Subject: Crop-spraying drone for our rental fleet

We rent farm machinery and want a battery-powered multirotor drone that sprays small, steep or wet fields. Renters are seldom trained pilots. They land hard, knock the aircraft against gates and put it away dirty. We would take 2,500 a year. It should be mid-priced: we compare cost per hectare, so it needn't be the cheapest, but repairs count.

It carries 10 litres (10 kg) and weighs 12.5 kg ready to fly with an empty tank. It should spray a full tank within 7.5 minutes, over a swath of at least 4.5 m from 1.5 m above the crop, and hold that height by itself. If one motor stops with the tank full, it must still come down under control.

It must use our packs: 44.4 V, 12 Ah, 3.7 kg, 195 x 151 x 70 mm plus an 18 mm end cap with a handle, and a QS8 anti-spark plug. We reckon with 3,250 W in hover with a full tank, and so 0.16 hours. Spray tips are our stock ISO 8169 flat fans with a 15 mm flange, run at 3 bar. The filler takes the S60 x 6 caps of our chemical cans.

Our landing pads allow a 2.3 m circle over everything that turns. For the van, one person folds it without tools into a 1 m square, no more than 550 mm high. On its feet it must clear 70 mm of stubble. It works in dust, rain and its own spray, and gets rinsed, but not under pressure. Our depots must be able to change a motor with hand tools.

We expect a maker with the usual reach of this trade: electronics assembly, composites, machining, sheet metal, rubber, plastics moulding, castings, and a wide choice of bought drives and spraying parts.

## Design

**What the aircraft must lift**

The target mass plus 10 kg gives 22.5 kg. My piece-by-piece estimate is heavier, 13.8 kg empty, so I size for 23.8 kg, or 233 N. Eight rotors of 50 N give 400 N, 1.7 times the weight. If one motor stops, the other seven must still balance roll, pitch and yaw: four at 50 N, the opposite one at 41 N and its two neighbours at 21 N give 283 N.

The other load cases:
- One rotor at full thrust: 50 N at the end of an outer arm.
- Both rotors of a fork: 100 N, 700 mm out along the arm.
- Landing with a full tank at twice the weight: 117 N on each of four legs.

**Rotors and arms inside a circle and a square**

| Choice | Taken | Alternative | Why it loses |
|---|---|---|---|
| Rotors | eight, 533 mm | six, up to about 735 mm in the 2.3 m circle | Hovers on less power, but with the same 400 N installed, four working rotors give 267 N: 14% over the weight, against 21% |
| Arms | four tubes, each forking 390 mm out, hinged at the fork | eight straight arms hinged at the body | 620 mm from hinge to rotor; folded along the body's side, a pod ends about 600 mm from the centreline, outside the 1 m square |
| Tubes | aluminium, 1 mm wall | carbon of the same size | Saves about 0.6 kg of 1.3 kg, which doesn't reach 12.5 kg; a knock can crack it unseen, while aluminium shows a dent |

The rotor axes lie on a 1,515 mm circle, 580 mm apart, so the tips clear each other by 47 mm. Folded, neighbouring arms lie side by side along the body. The pods then reach 391 mm from the centreline, and the folded blades about 452 mm.

**Arms that carry thrust and still fold**

- Outer tube, 25 x 1 mm: where the root's spigot ends, 50 N x 336 mm = 16.8 N m; over 435 mm³ that is 39 MPa, and about 120 MPa at its rivet hole.
- Inner tube, 30 x 1 mm: at the clamp's face, 100 N x 568 mm = 56.8 N m; over 639 mm³, 89 MPa, and about 280 MPa at the edges of the clamp's peg holes (yield: about 500 MPa). Fatigue there is to be worked out.
- Frame: two 2 mm plates, 36 mm apart between mid-planes. Cast clamps hold each tube between them, and an 8 mm pilot on each clamp passes the arm's moment to its plate.

A hinge pin alone would rattle under a pulsing rotor. So an M32 x 1.5 sleeve draws the arm root's flange against the fork's nose, and the pin carries no flight load. The thread engages over 9 mm, plain bores on both sides of it stop rocking, and an O-ring drags on the tube against shaking loose.

**What turns, and what drives or holds it**

| Axis | Needs | Has |
|---|---|---|
| Rotor | 1.3 N m at 50 N, so 0.76 N m to hover at 23.8 kg | direct-drive 130 rpm/V motor, rated 0.8 N m and 1.3 N m peak; 1.3 / 0.0735 = 17.7 A |
| Arm, locked | 50 N x 382 mm = 19 N m | 30 mm flange and threaded sleeve: 19 / 0.015 = 1.3 kN on the thread, as the flange tips over its edge; whether a hand gives that preload is to be worked out |
| Arm, folded | must not swing when carried | two pads at 550 N: 2 x 550 x 0.3 x 5.4 mm = 1.8 N m; and a belt round all eight arms, not in the model yet |
| Blade | straightens in flight | its own rotation; a 55 N wave washer steadies it at rest |
| Nozzle | hangs plumb, yields inward to a knock | squeezed clevis with a heel as stop |
| Pump | 1.56 l/min at 3 bar is 8 W, 0.025 N m at 3,000 rpm | 0.08 N m rated |

Each rotor runs in two 688 bearings with a shoulder between them. Lift passes through an E-clip and shim to the lower bearing and into that shoulder.

**Keeping spray out of the drives**

Each motor's drive sits below it in the pod, on a cast heat sink. A fan on the bell draws air through a filter in the body, along the arm tubes, over the drive and past the windings. A lip on the motor base reaches 3.6 mm up inside the rotor's ring with a 0.2 mm gap, so that little air bypasses the filter. Boards are varnished, and the pods and the two lower covers have drains.

**Tank, battery and spray**

The tank hangs between the legs, with the battery in a seat in its top. The pack slides in from the nose under a strap. Pump and height radar sit on the tank's sloping rear belly. Four 110-01 tips give 4 x 0.39 = 1.56 l/min. They hang 700 mm to each side, and each fan stands 67.5 degrees to the line of flight: 2 x (0.70 + 1.5 x tan 55° x 0.92) = 5.4 m.

**Pieces and how they are made**

At 2,500 aircraft, most arm pieces run to 20,000 a year, which pays for dies. Plates and tank stay with cheap tooling.

| Pieces | Material | Process and what it asks |
|---|---|---|
| Frame plates, avionics tray | 6061-T6 | laser; flat, with clinch nuts in the frame plates |
| Arm, leg, skid and brace tubes | 7075-T6 | sawn, all but the braces drilled in jigs; straight |
| Forks | A356 | gravity die on a sand core, as the Y-shaped duct can't be drawn |
| Clamps, arm roots, lock sleeves, motor bases, bells, hubs, heat sinks, leg sockets | A380 | die-cast with draft; seats, holes and threads cut afterwards |
| Pods, blades, fans, tees, nozzle clevises, stems and bodies | PA6-GF30 | injection-moulded |
| Covers; lenses; nozzle caps | ASA; PC; acetal | injection-moulded |
| Tank | HDPE | rotomoulded, 3 mm wall |
| Tank necks, bosses and vent seat | HDPE | moulded, spin-welded on |
| Tank clamps, leg posts | 6063-T6 | sawn extrusion |
| Motor shafts | stainless 303 | turned and ground |
| Pump bracket; hub plates | 5052-H32 | laser and bend; stamped |
| Friction pads | phosphor bronze | stamped |
| Flat gaskets, filter, thermal pads | foam, FKM, silicone | die-cut |
| Arm collars; intake grille | EPDM; TPU | moulded |
| Skid sleeves | foam | cut from tube |
| Circuit boards | FR4 | reflowed |

Motor windings and magnets, bearings, springs, pump, radar, radio, satellite receiver, tips, strainers, tank caps and hose fittings are bought.

**Wires and hoses**

A power board in the belly feeds each arm through its own 20 A fuse. Two AWG16 wires and a signal pair run in a braid inside the tubes. They are tied to the hinge tongue, which leads them through the slot as the arm folds. The hoses to the four nozzles run below the tubes, with a bow at the hinge and another at the nozzle.

**Building and repairing it**

Start with the lower plate, lower cover, power board and belly cover. Add the inner arms, upper plate, legs and skids, then slide the tank in between the legs. Next come the outer arms, drives and motors, the avionics and upper cover, the nozzles, and last the propellers and battery. Four screws from below release a motor and the heat sink under it; the motor then unplugs. The belly cover comes off between the legs, with the power board behind it.

**Check against the brief**

| Target | Verdict |
|---|---|
| 10 litres | not shown: estimated 10.56 litres to the filler's lip, 6% over; first tank to be measured |
| 12.5 kg empty | missed: estimated 13.8 kg |
| 3,250 W in hover | missed: 3,250 x (23.8 / 22.5)^1.5 = 3,540 W |
| 0.16 h | missed: 533 Wh / 3,540 W = 0.15 h, to a flat pack |
| Full tank in 7.5 min | met: 10 / 1.56 = 6.4 min; 6.8 min at 2.65 bar |
| 4.5 m swath | met by geometry: 5.4 m with the nozzles plumb; even cover to be tested |
| Holds height | to be tested |
| One motor out | lift is there (283 N in balance, against 233 N), but four motors then give 1.07 N m and a fifth 0.89, over their rated 0.8: how long they bear the heat is to be worked out; control to be tested |
| Packs, tips, filler caps | all fit: 153 mm wide seat, QS8 plug, 15 mm flange, S60 x 6 neck; 3 bar at the tips is open; a plain can cap lets no air in, so the tank has a vent valve in its own top, 11 mm above the filler's lip |
| 2.3 m circle | met: 2.05 m |
| 1 m square, 550 mm high | met: 0.90 m over the blades, 484 mm |
| Folds without tools | not shown: six turns free a sleeve, and 1.8 N m / 0.4 m = 4.5 N at the pod swings an arm, but whether a hand can lock the sleeve tightly enough is to be worked out |
| 70 mm stubble | met: 83 mm under the suction elbow |
| Dust, rain, own spray, rinsing | to be tested; not tight against immersion |
| Motor change with hand tools | met: four M3 screws and a plug, and two more M3 screws to move the propeller across |
| Hard landings | legs: 117 N x sin 17° x 371 mm / 215 mm³ = 59 MPa, about 180 at the rivet hole, of 500; double on one skid. Sockets and tees to be worked out; drop test to come |
| Knocks against gates | not shown: load on pod, hinge and fork to be worked out |
| Mid-priced | not costed; price and repairs to be worked out before release |

The extra mass also causes the misses in power and time. Question to the buyer, to be answered before release: are 13.8 kg, 3,540 W and 0.15 h acceptable, or would you rather fill only 22.5 - 13.8 = 8.7 litres, which brings back 3,250 W and 0.16 h?

Trade-offs:
- The hinge's disc springs have little travel, so eye and slot must be milled to 0.02 mm. At worst the pads alone let a folded arm swing when the aircraft is tilted beyond an estimated 32 degrees. So a 25 mm webbing belt with a cam buckle is to come in the box, 3 m long for the 2.6 m round the folded arms. Drawn tight before the aircraft is lifted, it bears on the four outer pods, and these keep the inner arms in. Whoever forgets it has only the pads, so the folded arms still need a catch.
- The pump gives 1.7 l/min against 1.56, so worn tips soon use up the margin. The check valves take 0.35 bar, so it must be shown to give 1.56 l/min at 3.35 bar, or a stronger one fitted.
- The battery plug is the only isolator, and it lies inside the ring of rotors. So the motors are stopped from outside the ring: two keys on the remote control, held together for half a second, make the flight controller end all eight motor commands. A lost signal doesn't do that; the controller then lands the aircraft, and ends the commands once it is down. Without a signal the keys do nothing, and a controller that hangs may not obey them, so nobody may reach for the plug until the rotors stand still. That hazard stays open: a separate watchdog must end the commands if the controller hangs.

design.py (build123d, millimetres) builds the pieces and their assembly, and ends with product, the parts list, where each made piece names the folder of its shop programs. Its other words: bodies: what moves as one, the first standing still; joins: how the copies of a body hold; joints: a tree, each at 0 in the pose drawn; stops: copies that meet at the end of a range; couples: gears, screws, belts and cables; order: each copy with the way it comes from, and how far; show: about six seconds of the product at work; yearly: how many are made in a year; spec: the ratings, loads, sizes and flows of such a product; drives: what moves each axis; tools: tool points with their payload; balances: it walks, flies, swims or balances; harnesses: wires and cables with their ends, holds and runs, cut to length; tolerances: datums, sizes and fits that matter, by piece. Part 1 of 4:

FILE: design.py
"""Crop-spraying octocopter: four forked arms that fold, eight direct-drive rotors, a 10 litre tank and four nozzles. The nose points to -x."""
import functools
import math
from bisect import bisect
from itertools import accumulate

from build123d import *


def sin(degrees):
    return math.sin(math.radians(degrees))


def cos(degrees):
    return math.cos(math.radians(degrees))


def tan(degrees):
    return math.tan(math.radians(degrees))


def corners(x, y):
    return [(x, y), (-x, y), (-x, -y), (x, -y)]


def octants(near_x, near_y):
    """Two points of the first quadrant, mirrored into all four and listed anticlockwise."""
    return [point for k, pair in enumerate(zip(corners(*near_x), corners(*near_y))) for point in pair[::(-1) ** k]]


def ring(radius, count, start=0):
    return [(radius * cos(start + 360 * k / count), radius * sin(start + 360 * k / count)) for k in range(count)]


UP, DOWN = (Align.CENTER, Align.CENTER, Align.MIN), (Align.CENTER, Align.CENTER, Align.MAX)
DRAFT, CAST_DRAFT, BORE_DRAFT = 1, 1.5, 0.6
M3_CLEAR, M4_CLEAR, CLINCH_HOLE, RIVET_HOLE = 3.4, 4.5, 4.2, 3.3
GLUE, SEAT_PLAY = 0.1, 0.04  # bond gaps on a diameter: tubes, and the motor's turned seats

# Arms
DIAGONAL, ARM_Z, OUTER_REACH = 1515, 418, 424  # the reach runs from the fork's centre to a rotor
ROTOR_SIDE = DIAGONAL / 2 * sin(22.5)
SPREAD = math.degrees(math.asin(ROTOR_SIDE / OUTER_REACH))
FORK_R = DIAGONAL / 2 * cos(22.5) - OUTER_REACH * cos(SPREAD)
INNER_D, INNER_L, OUTER_D = 30, 290, 25
TUBE_WALL, SOCKET_WALL = 1, 2.5
STEM_SEAT, STEM_END, STEM_RIVET, STEM_BORE = 16, 56, 42, 27.5  # from the fork's centre
INNER_START = FORK_R - STEM_SEAT - INNER_L
NOSE_L, NOSE_D, NOSE_BORE, NOSE_TURNED, NOSE_THREAD, LOCK_PITCH = 42, 32, 24.5, 13.5, 10.5, 1.5  # each lock thread runs on past its mate, so that the sleeve seats on the flange
PIVOT = (-21, 18)  # from the middle of the nose's face
FOLD, FOLD_INSIDE, FOLD_OUTSIDE = 107.9, 100, 86  # the pod meets the next inner tube at the end of the fold
PIN_D, PIN_SEAT, PIN_L, BUSH_D, BUSH_L = 6, 5.98, 26, 8, 12
EAR_R, SLOT_W, SLOT_BACK, TONGUE_SIDE, TONGUE_IN, TONGUE_OUT, EYE_R = 6.5, 16.3, 7, 7.1, 7.5, 13.4, 6.5
DISC_D, DISC_BORE, DISC_T, DISC_FREE, DISC_ROOM, FRICTION_T = 12.5, 6.2, 0.7, 1, 0.8, 1  # disc springs DIN 2093 A 12.5 press a pad on each side of the eye
TONGUE_T = SLOT_W - 2 * (DISC_ROOM + FRICTION_T)
HINGE_PLACE = 0.02  # plus or minus, on each milled face of eye and slot
TONGUE_TIE, MOUTH_CHAMFER = -7, 0.8  # the harness is tied to the tongue, which leads it through the slot and keeps it from between the faces
FLANGE_D, FLANGE_T, SPIGOT_END, ROOT_BORE, ROOT_RIVET = 30, 4, 46, 16.5, 40
SPIGOT_D = OUTER_D - 2 * TUBE_WALL - GLUE
SLEEVE_D, SLEEVE_LAP, SLEEVE_END, SLEEVE_BORE, SLEEVE_PILOT, SLEEVE_THREAD, SLEEVE_TURNS = 37, 13, 21, 25.2, 32.1, (-9, 1.5), 10
CORD, GLAND_D, GLAND_W, GLAND_Z = 1.5, 27.4, 2, 8  # an O-ring drags on the tube, so that the sleeve can't shake loose
LEAD_IN_L, LEAD_IN_ANGLE = 1.2, 20  # the outer tube's end leads into that ring (ISO 3601-2)

# Pod and motor; heights count from the arm's axis
POD_D, POD_WALL, POD_LOW, POD_TOP = 69, 2.4, -15.5, 15
POD_SEAT, POD_MOUTH, POD_RIVET, POD_CLAMP_X, POD_CLAMP_Z, LUG_HALF = 40, 85, 49, (-66, -78), -19, 4.5
OUTER_L = OUTER_REACH - NOSE_L - FLANGE_T - POD_SEAT
POD_SCREW_R, POD_BOSS_D = 29, 7.4
POD_SCREWS = ring(POD_SCREW_R, 4, 45)
LENS_W, LENS_H, LENS_T, LAMP_PITCH = 38, 11, 1.6, 20  # three lamps of each colour, so many degrees apart
LAMP_R, GUIDE_T, GUIDE_W, GUIDE_GAP, GUIDE_Z = 28.2, 2.2, 28, 1.4, POD_TOP - LENS_H / 2  # a light guide stands over the drive's lamps
ANCHOR_X, ANCHOR_T = -26.4, 3  # the arm harness is tied to a tongue in the pod
SINK_T, FIN_H, DRIVE_LIFT, PAD, PAD_SQUEEZE = 2.5, 1.5, 3, (20, 34, 2), 0.3
POD_GAP, POD_GASKET_T, WEEP_D, WEEP_L = 0.7, 1, 2, 5
POD_RIM = POD_LOW + SINK_T + POD_GAP
DRIVE_D, DRIVE_HOLES, BOARD_T = 61, [(0, 25.5), (0, -25.5)], 1.6
WIRE_X, SUPPLY_Y, SUPPLY_HOLE, PHASE_PITCH, PHASE_HOLE = 14.5, 5, 1.9, 8, 1.8  # the drive's solder holes
DRIVE_Z = POD_LOW + SINK_T + DRIVE_LIFT
BASE_T, BASE_BOSS, BASE_RIM, BASE_H, AIR_HOLE_R, AIR_HOLE_D, AIR_RIM_H = 3, 5, 5, 26.2, 18.7, 8.4, 1.5  # the motor's heights count from its base
LIP_BORE, LIP_H, LIP_GAP = 61.2, 9.6, 0.2  # a lip reaches up inside the rotor's ring, so that the fan draws from the arm
STATOR_D, STATOR_H, STATOR_BORE, STATOR_Z, COIL_END, SLOTS, POLES, AIR_GAP = 60, 10, 22, 11, 3.5, 24, 28, 0.4
SHAFT_D, BEARING_D, BEARING_SEAT, BEARING_W = 8, 16, 15.99, 5  # bearings 688 in M7 seats
BALL_D, BALL_CIRCLE_R, RACEWAY_PLAY = 2.4, (SHAFT_D + BEARING_D) / 4, 0.02
ABUTMENT_D, ABUTMENT_L = 14.2, 15  # a shoulder of the base between the bearings holds the rotor both ways
JOURNAL_D = SHAFT_D - 0.01  # the inner rings slide on it
UPPER_BEARING_Z = BEARING_W + ABUTMENT_L
BEARING_SPAN = UPPER_BEARING_Z + BEARING_W
SHIM_T, CLIP_T, CLIP_GROOVE, SHAFT_TAIL, PILOT_D, PILOT_H = 0.5, 0.7, 6, 3, 10, 2.5
PRELOAD_ROOM, PRELOAD_FREE, PRELOAD_T = 0.9, 1.7, 0.12  # a wave spring under the bell preloads the bearings and takes up the stack's tolerance
BELL_D, RING_BORE, RING_Z, BELL_Z, BELL_T, BELL_SPIGOT, FAN_H = 67, 64.4, 6, 27, 2.5, 3, 5.5
HUB_Z = BELL_Z + BELL_T + FAN_H
HUB_T, HUB_SCREWS, BLADE_PIVOT, POST_D = 5, [(0, 11), (0, -11)], 20, 8
PROP_D, BLADE_EYE_D, BLADE_EYE_T, WASHER_D, WASHER_T, TOP_PLATE_T = 533, 24, 4.5, 16, 0.8, 2
BLADE_BACK, BLADE_AHEAD, BLADE_STOWED, HUB_STOWED = 109, 114, 83, 104  # a blade folds back until it meets the hub, and ahead until it meets a hub screw
WAVE_ROOM, WAVE_FREE, WAVE_T = 0.7, 1.05, 0.2  # a wave washer presses each blade's eye
EYE_Z, POST_H = WASHER_T + BLADE_EYE_T / 2, BLADE_EYE_T + 2 * WASHER_T + WAVE_ROOM
# From the pivot: station, width ahead, width behind, edge thickness, thickness, pitch angle (178 mm a turn, and 2.8 degrees for the flat underside)
BLADE_ROWS = [(5.5, 10, 10, 3.4, 4.1, 0), (13, 10.6, 10.8, 3, 4.1, 2), (22, 11.4, 11.2, 2.2, 4.2, 6), (38, 14, 15, 1.4, 4.3, 13), (55, 17, 26, 0.9, 4.3, 20.5),
              (75, 18, 32, 0.8, 4, 19.4), (100, 17.5, 30, 0.8, 3.5, 16.1), (140, 15.5, 25, 0.8, 3, 12.8), (180, 12.5, 20, 0.8, 2.5, 10.8),
              (215, 9, 16, 0.8, 2, 9.7), (235, 5, 13.5, 0.8, 1.6, 9.1), (PROP_D / 2 - BLADE_PIVOT, -1, 11.5, 0.8, 1.3, 8.8)]

# Centre body; the covers' heights count from the arms' plane
BODY_HALF, BODY_CORNER, BODY_R, COVER_WALL = 122, 138, 30, 2
CROWN_Z, CROWN_R, SHOULDER_Z, BELLY_Z, BELLY = 36.5, 900, -24, -50, (172, 140)
RIM_W, RIM_GAP, GASKET_T = 2.5, 1, 3
BELLY_FLANGE, BELLY_GAP, BELLY_GASKET_T = 5, 1.4, 2
BELLY_TOP = SHOULDER_Z - BELLY_GAP
DRAIN_D, BELLY_DRAINS, FLOOR_DRAINS, KERB_T = 6, corners(71, 55), [(104, 0), (-104, 0)], 1.2
COLLAR_BORE, COLLAR_D, COLLAR_BEAD, COLLAR_START, COLLAR_L = 29.5, 36, 41, 133.5, 16
PLATE_T, PLATE_INSET, CLAMP_H = 2, 5, 17
DECK = CLAMP_H + PLATE_T  # the plates' outer faces
CLAMP_R, CLAMP_L, CLAMP_BOLTS, CLAMP_GAP, PEG_D, CLAMP_PILOT = 110, 44, corners(17, 19.3), 0.5, 4, 8
COVER_SCREWS, TEE_SCREWS, GROMMETS, GROMMET_HOLE = corners(95, 36), [(0, 106), (0, -106)], [(102, -14), (102, 14)], 12
INTAKE, INTAKE_Z, FILTER_T, GRILLE_PITCH, BARB_W, BARB_REACH = (104, 11), -11, 8, 7.5, 6, 0.85
POWER_BOARD, POWER_T, STANDOFF_L, POWER_HOLES = (156, 116), 2, 25, [(70, 0), (-70, 0), *corners(22, 53)]
POWER_TOP = -CLAMP_H - STANDOFF_L
PLUG_X, PLUG_Y, PLUG_W, PLUG_H, PLUG_L, PLUG_PITCH, PLUG_PIN_X, PLUG_PIN_HOLE = -80, -28, 26, 12, 36, 13, -62, 6.3  # QS8 anti-spark pair
TRAY, TRAY_T, TRAY_SCREWS = (170, 68), 1.5, corners(77, 28)
TRAY_TOP = DECK + TRAY_T
CONTROLLER, DAMPERS, DAMPER_H, BOARD_HOLE = (60, 52), corners(25, 21), 6, 3.2
MODULE, MODULE_X, TIE_MOUNT, TIE_R, TIE_LANE = (34, 44, 8), 64, (9, 4.5), 76, 5.5
AERIALS, AERIAL_HOLE, AERIAL_L = [(0, 86), (0, -86)], 6.5, 45

# Landing gear
SKID_D, SKID_L, SKID_Y, FOAM_D, FOAM_BORE, FOAM_L = 25, 488, 215, 33, 24, 95
SKID_Z = FOAM_D / 2
LEG_D, LEG_X, LEG_LEAN, BRACE_D = 18, 53, 17, 14
LEG_TOP = ARM_Z - DECK
LEG_Y = SKID_Y - (LEG_TOP - SKID_Z) * tan(LEG_LEAN)
LEG_SPAN = (LEG_TOP - SKID_Z) / cos(LEG_LEAN)
LEG_SEAT, LEG_SOCKET_L, LEG_RIVET, LEG_FLANGE, LEG_SCREWS = 8, 38, 29, (32, 28, 5), corners(12, 10.5)
POST_LOBE, POST_WEB, POST_SLIT, LEG_GASKET_T = 7.4, 2.5, 2.2, 4
SKID_TEE, BRACE_TEE, TEE_RIVET = (36, 42), (20, 26), 31  # sleeve length, socket reach
LEG_L = round(LEG_SPAN - LEG_SEAT - SKID_D / 2 - SOCKET_WALL)
BRACE_L = 2 * (LEG_X - LEG_D / 2 - SOCKET_WALL)
MOUNT_AT, BUFFER_AT, BRACE_AT = 156, 226, 248  # down the leg
CLIP_L, CLIP_EAR, CLIP_TIP, CLIP_FACE, CLIP_BACK = 20, 17.5, 25, 12, -2  # tank clamp
BUFFER_D, BUFFER_L = 15, 15

# Tank, in the product's frame. Rows: x, half width, bottom, top, fullness (above, below), widest line
TANK_ROWS = [(-200, 34, 208, 244, (2.5, 2.5), 224), (-188, 74, 193, 259, (3, 2.8), 222), (-160, 115, 177, 274, (4.4, 3.4), 216), (-120, 135, 160, 280, (5.5, 3.8), 206),
             (-75, 138, 142, 281, (6, 4.2), 196), (-20, 139, 120, 281, (6, 4.2), 190), (40, 139, 102, 284, (6, 4), 190), (80, 137, 98, 303, (5.5, 4), 196),
             (115, 130, 112, 322, (4, 3.6), 214), (150, 106, 155, 323, (3.2, 3), 238), (180, 68, 212, 309, (3, 2.8), 261), (210, 34, 256, 294, (2.8, 2.5), 280)]
TANK_WALL, TANK_BLEND, TAIL_BLEND = 3, 8, 6.5
BOSS_H, BOSS_D, BOSS_FLANGE, INSERT_L, INSERT_FLATS, INSERT_WAIST = 8, 17, 23, 7, 10, 7
FILLER = Location((161, 0, 290), (0, 25, 0))
BELLY_SLOPE = 50
PUMP_FACE = Plane(origin=(116, 0, 173), x_dir=(cos(BELLY_SLOPE), 0, sin(BELLY_SLOPE)), z_dir=(sin(BELLY_SLOPE), 0, -cos(BELLY_SLOPE))).location
NOSE_FACE = Location((-191, 0, 244), (0, -55, 0))  # the strap's buckle stays below the battery's seat
OUTLET = PUMP_FACE * Pos(-72, 0, 0)
STRAP_ANCHORS = [NOSE_FACE, FILLER * Pos(-51, 0, 0)]
VENT = FILLER * Pos(-45, 30, 0)  # higher than the filler's lip
FILLER_NECK, OUTLET_NECK = (59.5, 6, 48, 20, 2.5), (26.44, 1.814, 18, 16, 1.16)  # S60 x 6 and G3/4: thread, pitch, hole, height, depth of thread
NECK_FLANGE_T, CAP_WALL, CAP_GASKET_T, CAP_SQUEEZE, STRAINER_T, VENT_D, THREAD_PLAY = 2.5, 2.5, 2, 0.4, 1, 1.5, 0.1
VENT_STEM, VENT_WALL, VENT_HOLE, VENTS = 2.5, 2.5, 14, ring(3.4, 2)  # the valve's seat is welded over a hole in the tank
GASKET_ROOM = CAP_GASKET_T - CAP_SQUEEZE
PORT_D, PORT_PITCH, PORT_H = 13.16, 1.337, 7  # G1/4
BATTERY, BATTERY_X, BATTERY_Z, BATTERY_END = (195, 151, 70), -42, 265, 18
PUMP_BOSSES, BRACKET_T, SHELF_AT, SHELF_Y, SHELF_W, SHELF_L = corners(29, 20), 3, 41, -66, 44, 56  # on the pump face
PUMP_AXIS, PUMP_HEAD, PUMP_HEAD_Y, PUMP_PORT, RADAR = 26, 50, 56, 36, (48, 50, 16)
RADAR_X, RADAR_SCREWS = 30, [(0, 14), (0, -14)]

# Nozzles; heights count from the stem's pivot
NOZZLE_LEAN, NOZZLE_SWING = 45, (0, 91.5)  # from plumb, on its heel, until it lies against the pod
CLEVIS_T, CLEVIS_DROP, CLEVIS_W, CLEVIS_GAP, CLEVIS_EAR = 3, 13, 14, 8, 3
CLEVIS_PEG, CLEVIS_PEG_D, CLEVIS_TURN = (4.8, 4.8), 2.6, SPREAD - 22.5  # the peg aims the nozzle at the aircraft's centre
STEM_D, STEM_L, STEM_CUP, STEM_FLATS, STEM_KEY = 12, 38, 10, 10.4, 4
NOZZLE_D, NOZZLE_END, INLET_Z, INLET_FACE, INLET_THREAD, FITTING_L = 18, -72, -46, 12, 6, 15
LUG_D, LUG_Z, LUG_REACH, CAP_TURN, CAP_DETENT = 4, -66.5, 10.8, 55, 0.3  # the cap's bayonet
TIP_D, TIP_BODY, TIP_FLATS, NOZZLE_CAP_D = 15, 12.4, 10, 25  # ISO 8169 flat-fan tip: flange, body, flats
TIP_Z = NOZZLE_END - STRAINER_T - 2 * GASKET_ROOM
NOZZLE_CAP_TOP, NOZZLE_CAP_FLOOR = LUG_Z + 6, TIP_Z - 2

# Electrics
VOLTS, HOVER_AMPS, PEAK_AMPS, PUMP_AMPS = 44.4, 9.1, 17.3, 0.8  # hover at 22.5 kg, and peak, for each arm
ARM_SOCKETS, SIGNAL_SOCKETS, PUMP_SOCKET, RADAR_SOCKET = octants((36, 16), (16, 34)), octants((48, 27), (30, 38)), (50, -10), (50, 12)  # on the power board
MODULE_SOCKET_X, HOSE_D, CABLE_D = 12, 6, 5
LINK_NETS = ["+5V", "GND", *(f"M{k + 1}" for k in range(8)), "PUMP", "VSENSE", "RADAR_TX", "RADAR_RX", "PUMP_AMPS"]
RADAR_NETS, RADIO_NETS, GNSS_NETS = ["+5V_AUX", "RADAR_TX", "RADAR_RX", "GND"], ["+5V", "RADIO_TX", "RADIO_RX", "GND"], ["+5V", "GNSS_TX", "GNSS_RX", "SCL", "SDA", "GND"]

# Blind rivet 3.2 x 8
BLIND_RIVET_D = 3.2  # body diameter
BLIND_RIVET_GRIP = 3.7  # socket and tube walls
BLIND_RIVET_HEAD = 6.7  # head diameter
BLIND_RIVET_RIM = 0.45  # thickness of the head's rim, over the sheet
BLIND_RIVET_CROWN = 1.3  # height of the head over the sheet
BLIND_RIVET_SINK = 0.0  # depth of the 120 degree countersink, 0 for a dome head
BLIND_RIVET_BULB = 4.6  # diameter of the set blind end
BLIND_RIVET_MANDREL = 2  # mandrel diameter


# ---------------------------------------------------------------- shared features

def post(d, height, draft=DRAFT, mode=Mode.ADD):
    """A drafted boss or cored hole that narrows away from its root; a negative height points down."""
    tip = d / 2 - abs(height) * tan(draft)
    return Cone(d / 2, tip, height, align=UP, mode=mode) if height > 0 else Cone(tip, d / 2, -height, align=DOWN, mode=mode)


def flare(d, length, draft=BORE_DRAFT, mode=Mode.SUBTRACT):
    """A cored bore that widens from its floor toward its mouth."""
    return Cone(d / 2, d / 2 + length * tan(draft), length, align=UP, mode=mode)


def toward(origin, way):
    return Plane(origin=origin, z_dir=way).location


def bush(bore, outside, length):
    with BuildPart() as part:
        with BuildSketch():
            Circle(outside / 2)
            Circle(bore / 2, mode=Mode.SUBTRACT)
        extrude(amount=length)
    return part.part


def tube(d, length, holes=()):
    """A tube along x; each hole (x, side, diameter) pierces its upper (1) or lower (-1) wall."""
    with BuildPart() as part:
        with BuildSketch(Plane.YZ):
            Circle(d / 2)
            Circle(d / 2 - TUBE_WALL, mode=Mode.SUBTRACT)
        extrude(amount=length)
        for x, side, hole in holes:
            with Locations((x, 0, side * d / 2)):
                Cylinder(hole / 2, d / 2, mode=Mode.SUBTRACT)
    return part.part


# ---------------------------------------------------------------- centre body

def body_plan(inset, z=0):
    """The body seen from above: a square whose corners are cut for the arms."""
    half = BODY_HALF - inset
    short = (BODY_CORNER - inset) * math.sqrt(2) - half
    with BuildSketch(Plane.XY.offset(z)) as plan:
        Polygon((half, short), (short, half), (-short, half), (-half, short), (-half, -short), (-short, -half), (short, -half), (half, -short), align=None)
        fillet(plan.vertices(), BODY_R - inset)
    return plan.sketch


def arm_notches():
    with BuildPart() as notches:
        with PolarLocations(BODY_CORNER, 4, 45):
            Cylinder(COLLAR_D / 2 - 0.4, 24, rotation=(0, 90, 0))  # squeezes the collar
    return notches.part


def upper_skin(inset):
    with BuildPart() as skin:
        extrude(body_plan(inset, RIM_GAP), amount=CROWN_Z + 5, taper=2 * DRAFT)
        with Locations((0, 0, CROWN_Z - CROWN_R)):
            Sphere(CROWN_R - inset, rotation=(0, 90, 0), mode=Mode.INTERSECT)
        fillet(skin.faces().filter_by(GeomType.SPHERE)[0].edges(), 9 - inset)
        with Locations(*[(x, y, DECK + COVER_WALL - inset) for x, y in COVER_SCREWS]):
            flare(8 + 2 * inset, CROWN_Z - DECK, 2 * DRAFT)  # screw wells
    return skin.part


def make_upper_cover():
    with BuildPart() as cover:
        add(upper_skin(0))
        extrude(body_plan(-RIM_W, RIM_GAP), amount=COVER_WALL, taper=5)
        add(upper_skin(COVER_WALL), mode=Mode.SUBTRACT)
        add(arm_notches(), mode=Mode.SUBTRACT)
        with Locations(*COVER_SCREWS):
            Hole(M3_CLEAR / 2)
    return cover.part


def lower_skin(inset):
    with BuildPart() as skin:
        extrude(body_plan(inset, -RIM_GAP), amount=SHOULDER_Z + RIM_GAP + inset, taper=2 * DRAFT)
        fillet(skin.edges().group_by(Axis.Z)[0], 5 - inset)
    return skin.part


def belly_plan(inset, z=0):
    with BuildSketch(Plane.XY.offset(z)) as plan:
        RectangleRounded(BELLY[0] - 2 * inset, BELLY[1] - 2 * inset, 24 - inset)
    return plan.sketch


def belly_skin(inset):
    with BuildPart() as skin:
        extrude(belly_plan(inset, BELLY_TOP), amount=BELLY_Z - BELLY_TOP + inset, taper=4)
        fillet(skin.edges().group_by(Axis.Z)[0], 5 - inset)
    return skin.part


def intake_window():
    with BuildPart() as window:
        with BuildSketch(Plane.YZ.offset(-BODY_HALF + 2 * COVER_WALL)):
            with Locations((0, INTAKE_Z)):
                RectangleRounded(*INTAKE, 1)
        extrude(amount=-40)
    return window.part


def plug_window():
    with BuildPart() as window:
        with BuildSketch(Plane.YZ.offset(PLUG_X)):
            with Locations((PLUG_Y, POWER_TOP + PLUG_H / 2)):
                RectangleRounded(PLUG_W + 1.2, PLUG_H + 1.2, 3)
        extrude(amount=-40)
    return window.part


def make_belly_cover():
    """It comes off between the legs, and the power board comes out behind it."""
    with BuildPart() as cover:
        add(belly_skin(0))
        extrude(belly_plan(-BELLY_FLANGE, BELLY_TOP), amount=-COVER_WALL, taper=5)
        with BuildSketch(Plane.XY.offset(BELLY_TOP)):
            with GridLocations(0, 2 * COVER_SCREWS[0][1], 1, 2):
                SlotCenterToCenter(2 * COVER_SCREWS[0][0], 12)
        extrude(amount=-COVER_WALL, taper=5)
        add(belly_skin(COVER_WALL), mode=Mode.SUBTRACT)
        add(plug_window(), mode=Mode.SUBTRACT)
        with Locations(*[(x, y, BELLY_TOP) for x, y in COVER_SCREWS]):
            post(8, BELLY_GAP, 5)  # sets the gasket's squeeze
            Hole(M3_CLEAR / 2 + 0.2)
        with Locations(*BELLY_DRAINS):
            Hole(DRAIN_D / 2)  # one lies lowest however the aircraft leans
    return cover.part


def make_belly_gasket():
    with BuildPart() as gasket:
        with BuildSketch():
            add(belly_plan(1 - BELLY_FLANGE))
            add(belly_plan(COVER_WALL - 0.5), mode=Mode.SUBTRACT)
        extrude(amount=BELLY_GASKET_T)
    return gasket.part


def make_lower_cover():
    with BuildPart() as cover:
        add(lower_skin(0))
        extrude(body_plan(-RIM_W, -RIM_GAP), amount=-COVER_WALL, taper=5)
        add(lower_skin(COVER_WALL), mode=Mode.SUBTRACT)
        add(arm_notches(), mode=Mode.SUBTRACT)
        add(intake_window(), mode=Mode.SUBTRACT)
        extrude(belly_plan(COVER_WALL - KERB_T, SHOULDER_Z + COVER_WALL), amount=-DECK - SHOULDER_Z - COVER_WALL, taper=DRAFT)  # a kerb keeps water from the power board
        extrude(belly_plan(COVER_WALL, SHOULDER_Z), amount=-DECK - SHOULDER_Z, taper=-DRAFT, mode=Mode.SUBTRACT)
        with Locations(*[(x, y, SHOULDER_Z + COVER_WALL) for x, y in COVER_SCREWS + TEE_SCREWS]):
            post(8, -DECK - SHOULDER_Z - COVER_WALL)
            Hole(M3_CLEAR / 2)
        with Locations(*GROMMETS):
            Hole(GROMMET_HOLE / 2)
        with Locations(*AERIALS):
            Hole(AERIAL_HOLE / 2)
        with Locations(*FLOOR_DRAINS):
            Hole(DRAIN_D / 2)
        with BuildSketch(Plane.XY.offset(SHOULDER_Z)):
            with Locations(*corners(LEG_X, LEG_Y + 1.2)):
                RectangleRounded(LEG_FLANGE[0] + 1, LEG_FLANGE[1] + 3, 4)  # for the leg sockets
        extrude(amount=COVER_WALL, mode=Mode.SUBTRACT)
    return cover.part


def make_leg_gasket():
    """Squeezed between plate and cover, round a leg socket."""
    with BuildPart() as gasket:
        with BuildSketch():
            with Locations((0, 1)):
                RectangleRounded(LEG_FLANGE[0] + 6, LEG_FLANGE[1] + 6, 7)
            RectangleRounded(*LEG_FLANGE[:2], 4, mode=Mode.SUBTRACT)
        extrude(amount=LEG_GASKET_T)
    return gasket.part


def make_cover_gasket():
    """One side's length of the rim seal, from collar to collar."""
    with BuildPart() as gasket:
        with BuildSketch():
            add(body_plan(-RIM_W + 0.3))
            add(body_plan(COVER_WALL - 0.2), mode=Mode.SUBTRACT)
            tip = COLLAR_D / math.sqrt(2)
            Polygon((0, tip), (BODY_HALF, tip + BODY_HALF), (-BODY_HALF, tip + BODY_HALF), align=None, mode=Mode.INTERSECT)
        extrude(amount=GASKET_T)
    return gasket.part


def make_arm_collar():
    with BuildPart() as collar:
        with BuildSketch(Plane.XZ) as outline:
            Polygon((COLLAR_BORE / 2, 0), (COLLAR_D / 2, 0), (COLLAR_D / 2, COLLAR_L / 2), (COLLAR_BEAD / 2, COLLAR_L / 2), (COLLAR_BEAD / 2, COLLAR_L), (COLLAR_BORE / 2, COLLAR_L), align=None)
            fillet(outline.vertices().group_by(Axis.X)[-1].sort_by(Axis.Y)[-1], 4)
        revolve(axis=Axis.Z)
    return collar.part


BARBS = [Pos(side * (INTAKE[0] / 2 - 0.05), 0) * Rot(0, 0, 90 - 90 * side) for side in (1, -1)]
BARBS += [Pos(x, y) * Rot(0, 0, math.copysign(90, y)) for x, y in corners(3.5 * GRILLE_PITCH, INTAKE[1] / 2 - 0.05)]


def make_intake_grille():
    """Soft, so that its six barbs give: it is pushed in and peeled out by hand, with its filter."""
    catch = -COVER_WALL - 0.05
    with BuildPart() as barb:
        with BuildSketch(Plane.XZ):
            Polygon((0, 0), (-1.6, 0), (-1.5, -5), (-0.4, -5), (BARB_REACH, catch - 0.6), (BARB_REACH, catch), (0, catch), align=None)
        extrude(amount=BARB_W / 2, both=True)
    with BuildPart() as grille:
        with BuildSketch():
            RectangleRounded(INTAKE[0] + 10, INTAKE[1] + 4.6, 3)
            with GridLocations(GRILLE_PITCH, 0, 13, 1):
                RectangleRounded(6, 7.5, 1, mode=Mode.SUBTRACT)
            with Locations(*BARBS):
                Rectangle(BARB_REACH + 0.1, BARB_W, align=(Align.MIN, Align.CENTER), mode=Mode.SUBTRACT)  # the steel that forms the barbs passes here
        extrude(amount=1.5)
        with BuildSketch():
            with GridLocations(0, INTAKE[1] - 1.7, 1, 2):
                Rectangle(INTAKE[0] - 6, 1.4)  # rails that hold the filter
        extrude(amount=-FILTER_T, taper=DRAFT)
        with Locations(*BARBS):
            add(barb.part)
    return grille.part


def make_air_filter():
    with BuildPart() as pad:
        with BuildSketch():
            RectangleRounded(INTAKE[0] - 6, INTAKE[1] - 2, 1)
        extrude(amount=FILTER_T)
    return pad.part


ARM_BOLTS = [tuple((Rot(0, 0, a) * Pos(CLAMP_R + x, y, 0)).position)[:2] for a in (45, 135, 225, 315) for x, y in CLAMP_BOLTS]
# Three screws of each leg socket pass both plates and a post; the fourth lies under the arm clamp
POST_SCREWS, SHORT_SCREW = LEG_SCREWS[:3], LEG_SCREWS[3]
POST_BOLTS = [point for u, v in POST_SCREWS for point in corners(LEG_X + u, LEG_Y + v)]
SOCKET_BOLTS = corners(LEG_X + SHORT_SCREW[0], LEG_Y + SHORT_SCREW[1])
PILOT_HOLES = (CLAMP_PILOT + 0.15, ring(CLAMP_R, 4, 45))


def frame_plate(windows, holes):
    with BuildPart() as plate:
        with BuildSketch():
            add(body_plan(PLATE_INSET))
            for x, y, length, width, radius in windows:
                with Locations((x, y)):
                    RectangleRounded(length, width, radius, mode=Mode.SUBTRACT)
            for d, places in holes:
                with Locations(*places):
                    Circle(d / 2, mode=Mode.SUBTRACT)
        extrude(amount=PLATE_T)
    return plate.part


def make_lower_plate():
    return frame_plate([(0, 0, 124, 92, 12), (0, 79, 44, 30, 8), (0, -79, 44, 30, 8)],
                       [(CLINCH_HOLE, ARM_BOLTS + COVER_SCREWS + TEE_SCREWS + POWER_HOLES), (M3_CLEAR, SOCKET_BOLTS + POST_BOLTS), (GROMMET_HOLE, GROMMETS), PILOT_HOLES])


def make_upper_plate():
    return frame_plate([(0, 0, 124, 116, 14)], [(CLINCH_HOLE, COVER_SCREWS + TRAY_SCREWS), (M3_CLEAR, ARM_BOLTS + POST_BOLTS), PILOT_HOLES])


def make_avionics_tray():
    """It lifts off the window over the power board's plugs."""
    with BuildPart() as tray:
        with BuildSketch():
            RectangleRounded(*TRAY, 6)
            RectangleRounded(34, 44, 6, mode=Mode.SUBTRACT)
            for d, places in ((BOARD_HOLE, DAMPERS), (M3_CLEAR, TRAY_SCREWS)):
                with Locations(*places):
                    Circle(d / 2, mode=Mode.SUBTRACT)
        extrude(amount=TRAY_T)
    return tray.part


def arm_clamp_casting():
    with BuildPart() as clamp:
        with BuildSketch(Plane.YZ):
            Circle(INNER_D / 2 + 1.8)
        extrude(amount=CLAMP_L / 2, both=True)
        split(bisect_by=Plane.XY.offset(-CLAMP_GAP), keep=Keep.BOTTOM)
        with BuildSketch(Plane.XY.offset(-CLAMP_GAP)):
            with GridLocations(2 * CLAMP_BOLTS[0][0], 0, 2, 1):
                Rectangle(3.2, 2 * CLAMP_BOLTS[0][1])  # ribs that stand on the plate
        extrude(amount=CLAMP_GAP - CLAMP_H, taper=CAST_DRAFT)
        with Locations(*[(x, y, -CLAMP_GAP) for x, y in CLAMP_BOLTS]):
            post(7.6, CLAMP_GAP - CLAMP_H, CAST_DRAFT)
        with BuildSketch():
            Rectangle(CLAMP_L, 2 * CLAMP_L)
        extrude(amount=-CLAMP_H, taper=CAST_DRAFT, mode=Mode.INTERSECT)  # draft on the ends
        Cylinder(INNER_D / 2, CLAMP_L, rotation=(0, 90, 0), mode=Mode.SUBTRACT)
        with Locations((0, 0, -INNER_D / 2 - 0.5)):
            post(PEG_D - 0.1, 2.5, 2 * CAST_DRAFT)  # clocks the tube
            post(CLAMP_PILOT, INNER_D / 2 + 0.7 - DECK, CAST_DRAFT)  # hands the arm's moment to the plate
    return clamp.part


def make_arm_clamp():
    with BuildPart() as clamp:
        add(arm_clamp_casting())
        with Locations(*CLAMP_BOLTS):
            Hole(M3_CLEAR / 2)
    return clamp.part


def board(size, radius, holes, thickness):
    with BuildPart() as bare:
        with BuildSketch():
            RectangleRounded(*size, radius)
            with Locations(*holes):
                Circle(BOARD_HOLE / 2, mode=Mode.SUBTRACT)
        extrude(amount=thickness)
    return bare.part


def make_power_board():
    with BuildPart() as bare:
        add(board(POWER_BOARD, 14, POWER_HOLES, POWER_T))
        with Locations((PLUG_PIN_X, PLUG_Y)), GridLocations(0, PLUG_PITCH, 1, 2):
            Hole(PLUG_PIN_HOLE / 2)
    return bare.part


def make_flight_controller():
    return board(CONTROLLER, 4, DAMPERS, BOARD_T)


# ---------------------------------------------------------------- arms and their hinges

INNER_HOLES = [(CLAMP_R - INNER_START, 1, PEG_D), (CLAMP_R - INNER_START, -1, PEG_D), (INNER_L + STEM_SEAT - STEM_RIVET, 1, RIVET_HOLE)]
OUTER_HOLES = [(ROOT_RIVET - FLANGE_T, 1, RIVET_HOLE), (OUTER_L + POD_SEAT - POD_RIVET, 1, RIVET_HOLE)]
# A nose's frame: origin in its face, x along the outer arm, y toward the side that the arm folds to
NOSES = [Rot(0, 0, SPREAD) * Pos(NOSE_L, 0, 0), Rot(0, 0, -SPREAD) * Pos(NOSE_L, 0, 0) * Rot(180, 0, 0)]


def make_inner_tube():
    return tube(INNER_D, INNER_L, INNER_HOLES)


def make_outer_tube():
    with BuildPart() as outer:
        add(tube(OUTER_D, OUTER_L, OUTER_HOLES))
        with BuildSketch():
            Polygon((0, OUTER_D / 2 - LEAD_IN_L * tan(LEAD_IN_ANGLE)), (LEAD_IN_L, OUTER_D / 2), (0, OUTER_D / 2), align=None)
        revolve(axis=Axis.X, mode=Mode.SUBTRACT)
    return outer.part


def fork_core(prints=5):
    """The Y-shaped way for the leads and the cooling air; in flight the sleeves, eyes and pads fill the hinge slots."""
    with BuildPart() as core:
        with BuildSketch() as stem:
            Polygon((-STEM_END - prints, 0), (STEM_BORE / 2, 0), (STEM_BORE / 2,) * 2, (-STEM_END - prints, STEM_BORE / 2), align=None)
            fillet(stem.vertices().group_by(Axis.X)[-1].sort_by(Axis.Y)[-1], 10)
        revolve(axis=Axis.X)
        with Locations(*[nose * toward((-NOSE_L, 0, 0), (1, 0, 0)) for nose in NOSES]):
            Cylinder(NOSE_BORE / 2, NOSE_L + prints, align=UP)
        with Locations(*[nose * Pos(PIVOT[0] - SLOT_BACK + 1, 0) for nose in NOSES]):
            Box(SLOT_BACK - PIVOT[0] + 3, NOSE_D - 2, SLOT_W - 2, align=(Align.MIN, Align.MIN, Align.CENTER))  # the slots, with stock to mill
    return core.part


def fork_casting(stock=0):
    with BuildPart() as fork:
        with BuildSketch() as stem:
            Polygon((-STEM_END - 4 * stock, 0), (INNER_D / 2 + SOCKET_WALL, 0), (INNER_D / 2 + SOCKET_WALL,) * 2, (-STEM_END - stock, INNER_D / 2 + SOCKET_WALL), align=None)
            fillet(stem.vertices().group_by(Axis.X)[-1].sort_by(Axis.Y)[-1], 14)
        revolve(axis=Axis.X)
        for nose in NOSES:
            with BuildSketch(Plane(nose)):
                Polygon((-NOSE_L, 0), (4 * stock, 0), (stock, NOSE_D / 2 + stock), (-NOSE_TURNED, NOSE_D / 2 + stock), (-NOSE_TURNED - 0.5, NOSE_D / 2 + 0.5), (-NOSE_L, NOSE_D / 2 + 0.5), align=None)
            revolve(axis=Axis.X.located(nose))
            with BuildSketch(Plane(nose)) as ears:
                with Locations((PIVOT[0] + EAR_R, PIVOT[1] + EAR_R)):
                    Rectangle(EAR_R + SLOT_BACK + 3, PIVOT[1], align=Align.MAX)
                fillet(ears.vertices().group_by(Axis.Y)[-1].sort_by(Axis.X)[-1], EAR_R - 0.5)
                fillet(ears.vertices().group_by(Axis.Y)[-1].sort_by(Axis.X)[0], 2)
            extrude(amount=PIN_L / 2, both=True, taper=2)
        add(fork_core(), mode=Mode.SUBTRACT)
    return fork.part


def make_fork():
    with BuildPart() as fork:
        add(fork_casting())
        with BuildSketch():
            seat = (INNER_D + GLUE) / 2
            Polygon((-STEM_END, 0), (-STEM_SEAT, 0), (-STEM_SEAT, seat), (0.5 - STEM_END, seat), (-STEM_END, seat + 0.5), align=None)
        revolve(axis=Axis.X, mode=Mode.SUBTRACT)
        with Locations(*[nose * toward((0, 0, 0), (-1, 0, 0)) for nose in NOSES]):
            post(NOSE_BORE + 2 * MOUTH_CHAMFER, 2 * MOUTH_CHAMFER, 45, Mode.SUBTRACT)
        with Locations(*[nose * Pos(*PIVOT) for nose in NOSES]):
            Hole(PIN_SEAT / 2)
        with Locations(*[nose * Pos(PIVOT[0] - SLOT_BACK, 0) for nose in NOSES]):
            Box(NOSE_L, NOSE_D, SLOT_W, align=(Align.MIN, Align.MIN, Align.CENTER), mode=Mode.SUBTRACT)  # slot for the tongue
        with Locations((-STEM_RIVET, 0, INNER_D)):
            Hole(RIVET_HOLE / 2, INNER_D)
    return fork.part


def root_mouth():
    """A bell mouth for the harness."""
    with BuildPart() as mouth:
        with Locations(toward((0, 0, 0), (1, 0, 0))):
            post(ROOT_BORE + 4 * MOUTH_CHAMFER, 3 * MOUTH_CHAMFER, 35)
        split(bisect_by=Plane.XZ.offset(-TONGUE_SIDE))
    return mouth.part


def root_casting(stock=0):
    notch = [(TONGUE_TIE + x, TONGUE_OUT - depth) for x, depth in ((2.5, 0), (1.5, 1.1), (-1.5, 1.1), (-2.5, 0))]  # for the harness's tie
    with BuildPart() as root:
        with BuildSketch():
            Polygon((0, 0), (SPIGOT_END, 0), (SPIGOT_END, SPIGOT_D / 2 - 0.5 + stock), (SPIGOT_END - 1, SPIGOT_D / 2 + stock), (FLANGE_T + 3 * stock, SPIGOT_D / 2 + stock),
                    (FLANGE_T + stock, FLANGE_D / 2), (0, FLANGE_D / 2), align=None)
        revolve(axis=Axis.X)
        with BuildSketch(Plane.XZ.offset(-TONGUE_SIDE)):
            Polygon((0, 0), (FLANGE_D * tan(CAST_DRAFT), FLANGE_D), (-1, FLANGE_D), (-1, -FLANGE_D), (FLANGE_D * tan(CAST_DRAFT), -FLANGE_D), align=None)
        extrude(amount=-FLANGE_D, mode=Mode.SUBTRACT)  # draft beside the tongue
        add(root_mouth(), mode=Mode.SUBTRACT)
        with BuildSketch():
            Polygon((1, TONGUE_IN), (1, TONGUE_OUT), *notch, (-SLEEVE_LAP - 0.5, TONGUE_OUT),
                    (PIVOT[0] + 5, PIVOT[1] + 1), (PIVOT[0] - 3, PIVOT[1] - 5.3), (-17, TONGUE_IN), align=None)  # the tongue stays inside the thread
        extrude(amount=TONGUE_T / 2, both=True, taper=CAST_DRAFT)
        for height in (TONGUE_T / 2 + stock, -TONGUE_T / 2 - stock):
            with Locations(PIVOT):
                post(2 * EYE_R, height, CAST_DRAFT)
                post(BUSH_D - 1.2, height, -CAST_DRAFT, Mode.SUBTRACT)
        with Locations(toward((0, 0, 0), (1, 0, 0))):
            flare(ROOT_BORE, SPIGOT_END, 1.2)
    return root.part


def make_arm_root():
    with BuildPart() as root:
        add(root_casting())
        with Locations(PIVOT):
            Hole(BUSH_D / 2)
        with Locations((ROOT_RIVET, 0)):
            Hole(RIVET_HOLE / 2)  # through both walls, so that it fits left and right
    return root.part


def make_friction_pad():
    """Its square back lies on the slot's floor, so that the eye turns against it."""
    with BuildPart() as pad:
        with BuildSketch():
            Circle(EYE_R)
            Rectangle(SLOT_BACK - 0.05, 2 * EYE_R, align=(Align.MAX, Align.CENTER))
            Circle(DISC_BORE / 2, mode=Mode.SUBTRACT)
        extrude(amount=FRICTION_T)
    return pad.part


def sleeve_outside():
    with BuildPart() as sleeve:
        with BuildSketch(Plane.XZ):
            Polygon((0, -SLEEVE_LAP), (SLEEVE_D / 2, -SLEEVE_LAP), (SLEEVE_D / 2 - 0.3, 6), (15.2, 10), (14.8, SLEEVE_END), (0, SLEEVE_END), align=None)
        revolve(axis=Axis.Z)
        with Locations((0, 0, 5)), PolarLocations(15.6, 12):
            post(4.6, SLEEVE_END - 6, 2)  # finger ribs
    return sleeve.part


def make_lock_sleeve():
    """Its plain bores, on both sides of the thread, fit nose and tube and keep the joint from rocking."""
    core, (first, last) = (NOSE_D - LOCK_PITCH) / 2, SLEEVE_THREAD
    with BuildPart() as sleeve:
        add(sleeve_outside())
        with BuildSketch(Plane.XZ):
            Polygon((0, -SLEEVE_LAP), (SLEEVE_PILOT / 2, -SLEEVE_LAP), (SLEEVE_PILOT / 2, first), (NOSE_D / 2, first), (NOSE_D / 2, last), (core, last), (core, FLANGE_T),
                    (SLEEVE_BORE / 2, FLANGE_T), (SLEEVE_BORE / 2, SLEEVE_END), (0, SLEEVE_END), align=None)
        revolve(axis=Axis.Z, mode=Mode.SUBTRACT)
        with Locations((0, 0, GLAND_Z)):
            Cylinder(GLAND_D / 2, GLAND_W, mode=Mode.SUBTRACT)
    return sleeve.part


# ---------------------------------------------------------------- motor pod

def pod_drum(inset):
    """The pod's round wall, drafted both ways from the arm's plane; with an inset, the room inside."""
    radius, lean = POD_D / 2 - inset, tan(DRAFT) * (-1 if inset else 1)
    with BuildPart() as drum:
        with BuildSketch(Plane.YZ):
            Polygon((0, POD_LOW), (radius + POD_LOW * lean, POD_LOW), (radius, 0), (radius - POD_TOP * lean, POD_TOP), (0, POD_TOP), align=None)
        revolve(axis=Axis.Z)
    return drum.part


def pod_core():
    with BuildPart() as core:
        with BuildSketch():
            Polygon((-POD_MOUTH, 0), (-25, 0), (-25, 10), (2 - POD_SEAT, 10.2), (2 - POD_SEAT, OUTER_D / 2 - 0.8), (-POD_MOUTH, OUTER_D / 2 - 0.25), align=None)
        revolve(axis=Axis.X)
    return core.part


def lens_outline(play):
    with BuildSketch(Plane.YZ.offset(POD_D / 2 + 1)) as outline:
        half, low = LENS_W / 2 - play, POD_TOP - LENS_H + play
        Polygon((1 - half, low), (half - 1, low), (half, POD_TOP), (-half, POD_TOP), align=None)
    return outline.sketch


def pod_anchor():
    """A shelf across the arm's passage, with a tongue for a cable tie."""
    with BuildPart() as passage:
        add(pod_core())
        add(pod_drum(POD_WALL), mode=Mode.SUBTRACT)
    with BuildPart() as anchor:
        with BuildSketch():
            Circle(POD_D / 2 - POD_WALL / 2)
            split(bisect_by=Plane.YZ.offset(ANCHOR_X - 2.2), keep=Keep.BOTTOM)
            with Locations((ANCHOR_X, 0)):
                Rectangle(6, 4)
            with Locations((ANCHOR_X + 2.6, 0)):
                SlotOverall(6, 1.6, rotation=90)
        extrude(amount=ANCHOR_T / 2, both=True)
        add(passage.part, mode=Mode.SUBTRACT)
    return anchor.part


def pod_moulding():
    with BuildPart() as pod:
        add(pod_drum(0))
        with BuildSketch(Plane.YZ):
            Circle(OUTER_D / 2 + SOCKET_WALL)
        extrude(amount=-POD_MOUTH)
        with BuildSketch(Plane.XY.offset(-10)):
            with Locations((sum(POD_CLAMP_X) / 2, 0)):
                RectangleRounded(24, 2 * (LUG_HALF + (-10 - POD_CLAMP_Z - 3) * tan(BORE_DRAFT)), 1.5)
        extrude(amount=POD_CLAMP_Z + 5.5, taper=BORE_DRAFT)
        add(pod_drum(POD_WALL), mode=Mode.SUBTRACT)
        with Locations((0, 0, POD_LOW)):
            post(POD_D + 0.6, POD_RIM - POD_LOW, 3, Mode.SUBTRACT)  # room for the heat sink and its gasket
        add(pod_core(), mode=Mode.SUBTRACT)
        add(pod_anchor())
        with BuildSketch(Plane.XY.offset(POD_CLAMP_Z - 5)):
            with Locations((-POD_MOUTH, 0)):
                SlotOverall(70, 2.2)
        extrude(amount=15, taper=DRAFT, mode=Mode.SUBTRACT)  # the clamp's slit
        extrude(lens_outline(0), amount=-12, mode=Mode.SUBTRACT)
        for height in (POD_TOP, POD_LOW + SINK_T):
            with Locations(*POD_SCREWS):
                post(POD_BOSS_D, height, BORE_DRAFT)
                post(M3_CLEAR, height, -BORE_DRAFT, Mode.SUBTRACT)
    return pod.part


def make_pod():
    with BuildPart() as pod:
        add(pod_moulding())
        with BuildSketch():
            Polygon((-POD_MOUTH, 0), (OUTER_D / 2 / tan(59) - POD_SEAT, 0), (-POD_SEAT, OUTER_D / 2), (0.6 - POD_MOUTH, OUTER_D / 2), (-POD_MOUTH, OUTER_D / 2 + 0.6), align=None)
        revolve(axis=Axis.X, mode=Mode.SUBTRACT)  # the tube's seat is drilled parallel
        with Locations(*[(x, 0, POD_CLAMP_Z) for x in POD_CLAMP_X]):
            Cylinder(M3_CLEAR / 2, 4 * LUG_HALF, rotation=(90, 0, 0), mode=Mode.SUBTRACT)
        with Locations((-POD_RIVET, 0, OUTER_D)):
            Hole(RIVET_HOLE / 2, OUTER_D)
    return pod.part


def guide_outline():
    with BuildSketch(Plane.YZ) as outline:
        Polygon((0, DRIVE_Z), (GUIDE_W / 2, DRIVE_Z), (GUIDE_W / 2 + 0.5, GUIDE_Z - GUIDE_T / 2), (GUIDE_W / 2, POD_TOP), (0, POD_TOP), align=None)
        mirror(about=Plane.YZ)
    return outline.sketch


def light_guide():
    """It rises from the lamps, and its 45 degree face turns their light out through the lens."""
    foot, half = DRIVE_Z + BOARD_T + GUIDE_GAP, GUIDE_T / 2
    with BuildPart() as guide:
        with BuildSketch(Plane.XZ):
            Polygon((LAMP_R - half + 0.2, foot), (LAMP_R + half - 0.2, foot), (LAMP_R + half, GUIDE_Z - half), (POD_D / 2 - 1, GUIDE_Z - half), (POD_D / 2 - 1, GUIDE_Z + half),
                    (LAMP_R + half, GUIDE_Z + half), (LAMP_R - half, GUIDE_Z - half), align=None)
        revolve(axis=Axis.Z)
        extrude(guide_outline(), amount=POD_D, mode=Mode.INTERSECT)
    return guide.part


def make_lens():
    with BuildPart() as lens:
        add(pod_drum(0))
        with Locations(*[toward((0, 0, GUIDE_Z - GUIDE_T / 2), (0, 0, side)) for side in (1, -1)]):
            flare(POD_D - 2 * LENS_T, LENS_H)
        extrude(lens_outline(GLUE), amount=-12, mode=Mode.INTERSECT)
        add(light_guide())
    return lens.part


def make_pod_gasket():
    return bush(POD_D - 2 * POD_WALL + 1.2, POD_D, POD_GASKET_T)


def heat_sink_casting():
    with BuildPart() as sink:
        post(POD_D, SINK_T, CAST_DRAFT)
        with BuildSketch(Plane.XY.offset(SINK_T)):
            Circle(POD_D / 2 - POD_WALL + 0.1)
            Circle(POD_D / 2 - POD_WALL - 1.1, mode=Mode.SUBTRACT)
            with Locations(*POD_SCREWS):
                Circle(POD_BOSS_D / 2 + 0.2, mode=Mode.SUBTRACT)
        extrude(amount=POD_GAP + 1, taper=5)  # a spigot centres it in the pod
        with BuildSketch():
            for y, length in ((0, 56), (6, 54), (12, 48), (18, 30), (24, 26)):
                with Locations((0, y), (0, -y)):
                    SlotOverall(length, 2)
        extrude(amount=-FIN_H, taper=5)
        post(20, -FIN_H, 5)  # seat of the nozzle's clevis
        with Locations(*[Rot(0, 0, turn) * Pos(*CLEVIS_PEG, -FIN_H) for turn in (CLEVIS_TURN, -CLEVIS_TURN)]):
            post(CLEVIS_PEG_D + 0.4, 2.2, 4, Mode.SUBTRACT)  # for its peg, on a left or a right arm
        with BuildSketch(Plane.XY.offset(SINK_T)):
            RectangleRounded(PAD[0] + 4, PAD[1] + 4, 4)
        extrude(amount=DRIVE_LIFT - 0.8, taper=5)
        with BuildSketch(Plane.XY.offset(SINK_T + DRIVE_LIFT + PAD_SQUEEZE - PAD[2])):
            RectangleRounded(*PAD[:2], 2)
        extrude(amount=PAD[2], taper=-5, mode=Mode.SUBTRACT)  # the thermal pad's pocket
        with Locations(*[(x, y, SINK_T) for x, y in DRIVE_HOLES]):
            post(6.6, DRIVE_LIFT, 3)
        with Locations(*POD_SCREWS):
            post(M3_CLEAR, SINK_T, -3, Mode.SUBTRACT)
        with Locations((POD_SCREW_R, 3)):
            post(WEEP_D, SINK_T, -3, Mode.SUBTRACT)
    return sink.part


def make_heat_sink():
    with BuildPart() as sink:
        add(heat_sink_casting())
        Hole(2)
        with Locations(*DRIVE_HOLES):
            Hole(1.5)
    return sink.part


def make_thermal_pad():
    with BuildPart() as pad:
        with BuildSketch():
            RectangleRounded(*PAD[:2], 2)
        extrude(amount=PAD[2])
    return pad.part


def make_motor_drive():
    with BuildPart() as bare:
        with BuildSketch():
            Circle(DRIVE_D / 2)
            with Locations(*POD_SCREWS):
                Circle(POD_BOSS_D / 2 + 0.6, mode=Mode.SUBTRACT)
            with Locations(*DRIVE_HOLES):
                Circle(BOARD_HOLE / 2, mode=Mode.SUBTRACT)
            with Locations((-WIRE_X, SUPPLY_Y), (-WIRE_X, -SUPPLY_Y)):
                Circle(SUPPLY_HOLE / 2, mode=Mode.SUBTRACT)
            with Locations((WIRE_X, 0)), GridLocations(0, PHASE_PITCH, 1, 3):
                Circle(PHASE_HOLE / 2, mode=Mode.SUBTRACT)
        extrude(amount=BOARD_T)
    return bare.part

# ---------------------------------------------------------------- motor and propeller

def motor_base_casting(stock=0):
    pilot, lip = POD_SCREW_R - POD_BOSS_D / 2, RING_BORE / 2 - LIP_GAP
    with BuildPart() as base:
        with BuildSketch(Plane.XZ) as section:
            Polygon((BEARING_D / 2 - 0.3, 0), (pilot - 2.2, 0), (pilot - 2, -1.5), (pilot - 0.3, -1.5), (pilot, 0), (POD_D / 2 - 0.3, 0), (POD_D / 2 - 0.5, BASE_RIM),
                    (lip + 2 * stock, BASE_RIM), (lip + stock, LIP_H), (LIP_BORE / 2 + 0.2, LIP_H), (LIP_BORE / 2, BASE_T),
                    (13, BASE_T), (12.7, STATOR_Z + 0.4), (STATOR_BORE / 2 + 0.7, STATOR_Z + 0.4), (STATOR_BORE / 2 + 0.3, BASE_H),
                    (BEARING_D / 2 - 0.3, BASE_H), (BEARING_D / 2 - 0.5, UPPER_BEARING_Z + 0.4), (ABUTMENT_D / 2 - 0.4, UPPER_BEARING_Z + 0.4),
                    (ABUTMENT_D / 2, BEARING_W - 0.4), (BEARING_D / 2 - 0.5, BEARING_W - 0.4), align=None)
            fillet(section.vertices().sort_by_distance((13, BASE_T))[0], 1)
        revolve(axis=Axis.Z)
        with Locations(*[(x, y, BASE_T) for x, y in POD_SCREWS]):
            post(7, BASE_BOSS - BASE_T, 5)
        with Locations((0, 0, BASE_T)), PolarLocations(AIR_HOLE_R, 8):
            post(AIR_HOLE_D + 2, AIR_RIM_H, 5)  # rims keep water on the base out of the pod
        with PolarLocations(AIR_HOLE_R, 8):
            post(AIR_HOLE_D, BASE_BOSS, 3, Mode.SUBTRACT)  # for cooling air and the phase leads
    return base.part


def make_motor_base():
    with BuildPart() as base:
        add(motor_base_casting())
        for mouth, depth in ((Pos(), BEARING_W), (toward((0, 0, BASE_H), (0, 0, -1)), BASE_H - UPPER_BEARING_Z)):
            with Locations(mouth):
                Cylinder(BEARING_SEAT / 2, depth, align=UP, mode=Mode.SUBTRACT)
                Cone(BEARING_SEAT / 2 + 0.3, BEARING_SEAT / 2, 0.3, align=UP, mode=Mode.SUBTRACT)
        with BuildSketch(Plane.XZ):
            seat = (STATOR_BORE - SEAT_PLAY) / 2
            Polygon((seat, STATOR_Z), (15, STATOR_Z), (15, BASE_H), (seat - 0.4, BASE_H), (seat, BASE_H - 0.4), align=None)
        revolve(axis=Axis.Z, mode=Mode.SUBTRACT)
        with Locations(*POD_SCREWS):
            Hole(1.5)
        with Locations(toward((POD_D / 2, 0, BASE_T), (-1, 0, 0))):
            Cylinder(WEEP_D / 2, WEEP_L, align=UP, mode=Mode.SUBTRACT)  # it drains here
    return base.part


def make_bearing_outer_ring():
    with BuildPart() as outer:
        add(bush(11, BEARING_D, BEARING_W))
        with Locations((0, 0, BEARING_W / 2)):
            Torus(BALL_CIRCLE_R, BALL_D / 2)
    return outer.part


def make_bearing_inner_ring():
    with BuildPart() as inner:
        add(bush(SHAFT_D, 10.6, BEARING_W))
        with Locations((0, 0, BEARING_W / 2)):
            Torus(BALL_CIRCLE_R, BALL_D / 2 + RACEWAY_PLAY, mode=Mode.SUBTRACT)
    return inner.part


SHAFT_PRESS = SHAFT_D + 0.024
SHAFT_OUTLINE = [(JOURNAL_D / 2 - 0.4, -SHAFT_TAIL), (JOURNAL_D / 2, 0.4 - SHAFT_TAIL), (JOURNAL_D / 2, BEARING_SPAN), (SHAFT_PRESS / 2, BEARING_SPAN + 0.5), (SHAFT_PRESS / 2, HUB_Z),
                 ((PILOT_D - SEAT_PLAY) / 2, HUB_Z), ((PILOT_D - SEAT_PLAY) / 2, HUB_Z + PILOT_H)]


def make_motor_shaft():
    with BuildPart() as shaft:
        with BuildSketch(Plane.XZ):
            Polygon((0, -SHAFT_TAIL), *SHAFT_OUTLINE, (0, HUB_Z + PILOT_H), align=None)
            with Locations((CLIP_GROOVE / 2, -SHIM_T - CLIP_T)):
                Rectangle(2, CLIP_T + 0.1, align=Align.MIN, mode=Mode.SUBTRACT)  # DIN 6799 size 6
        revolve(axis=Axis.Z)
    return shaft.part


def bell_key(grow=0):
    """The bell's hub with its two screw bosses; it also drives the fan."""
    with BuildSketch() as key:
        Circle(7.5 + grow)
        SlotCenterToCenter(2 * HUB_SCREWS[0][1], 6.6 + 2 * grow, rotation=90)
    return key.sketch


def bell_casting(stock=0):
    spigot, nose = (RING_BORE - SEAT_PLAY) / 2 + stock, BEARING_SPAN + PRELOAD_ROOM - BELL_Z - stock
    with BuildPart() as bell:
        with BuildSketch(Plane.XZ) as section:
            Polygon((SHAFT_D / 2 - 0.3, nose), (5.2, nose), (5.6, 0), (29.8, 0), (30, -BELL_SPIGOT), (spigot - 0.4, -BELL_SPIGOT), (spigot - stock / 4, 0.4 - BELL_SPIGOT), (spigot, 0),
                    (BELL_D / 2, 0), (BELL_D / 2 - 0.1, BELL_T), (SHAFT_D / 2 - 0.45, BELL_T), align=None)
            fillet(section.vertices().filter_by_position(Axis.Y, -0.1, 0.1).sort_by(Axis.X)[:2], 0.8)
        revolve(axis=Axis.Z)
        extrude(Pos(0, 0, BELL_T) * bell_key(), amount=FAN_H, taper=2)
        with Locations((0, 0, BELL_T)):
            post(SHAFT_D - 0.9, FAN_H, 2, Mode.SUBTRACT)
        with PolarLocations(21.5, 6):
            post(13, BELL_T, 3, Mode.SUBTRACT)  # air windows
    return bell.part


def make_motor_bell():
    with BuildPart() as bell:
        add(bell_casting())
        Hole(SHAFT_D / 2)
        with Locations(*HUB_SCREWS):
            Hole(1.5)
    return bell.part


def make_motor_fan():
    with BuildPart() as fan:
        with Locations((0, 0, FAN_H - 1.5)):
            post(BELL_D, 1.5, 25)
        with BuildSketch(Plane.XY.offset(FAN_H - 1.5)):
            with PolarLocations(24.5, 18):
                Rectangle(16, 1.2)
        extrude(amount=1.5 - FAN_H, taper=DRAFT)
        extrude(bell_key(0.05), amount=FAN_H, mode=Mode.SUBTRACT)
    return fan.part


def hub_casting(stock=0):
    with BuildPart() as hub:
        with BuildSketch():
            SlotCenterToCenter(2 * BLADE_PIVOT, WASHER_D + 2)
        extrude(amount=HUB_T, taper=3)
        with BuildSketch():
            SlotCenterToCenter(2 * HUB_SCREWS[0][1], 10, rotation=90)
        extrude(amount=HUB_T, taper=3)
        with Locations((BLADE_PIVOT, 0, HUB_T), (-BLADE_PIVOT, 0, HUB_T)):
            if stock:
                post(POST_D + 2 * stock, POST_H, 2)
            else:
                Cylinder(POST_D / 2, POST_H, align=UP)
        post(PILOT_D - 0.6, HUB_T, 3, Mode.SUBTRACT)
    return hub.part


def make_propeller_hub():
    with BuildPart() as hub:
        add(hub_casting())
        Hole(PILOT_D / 2)
        with Locations(*HUB_SCREWS):
            Hole(M3_CLEAR / 2)
        with GridLocations(2 * BLADE_PIVOT, 0, 2, 1):
            Hole(2)
    return hub.part
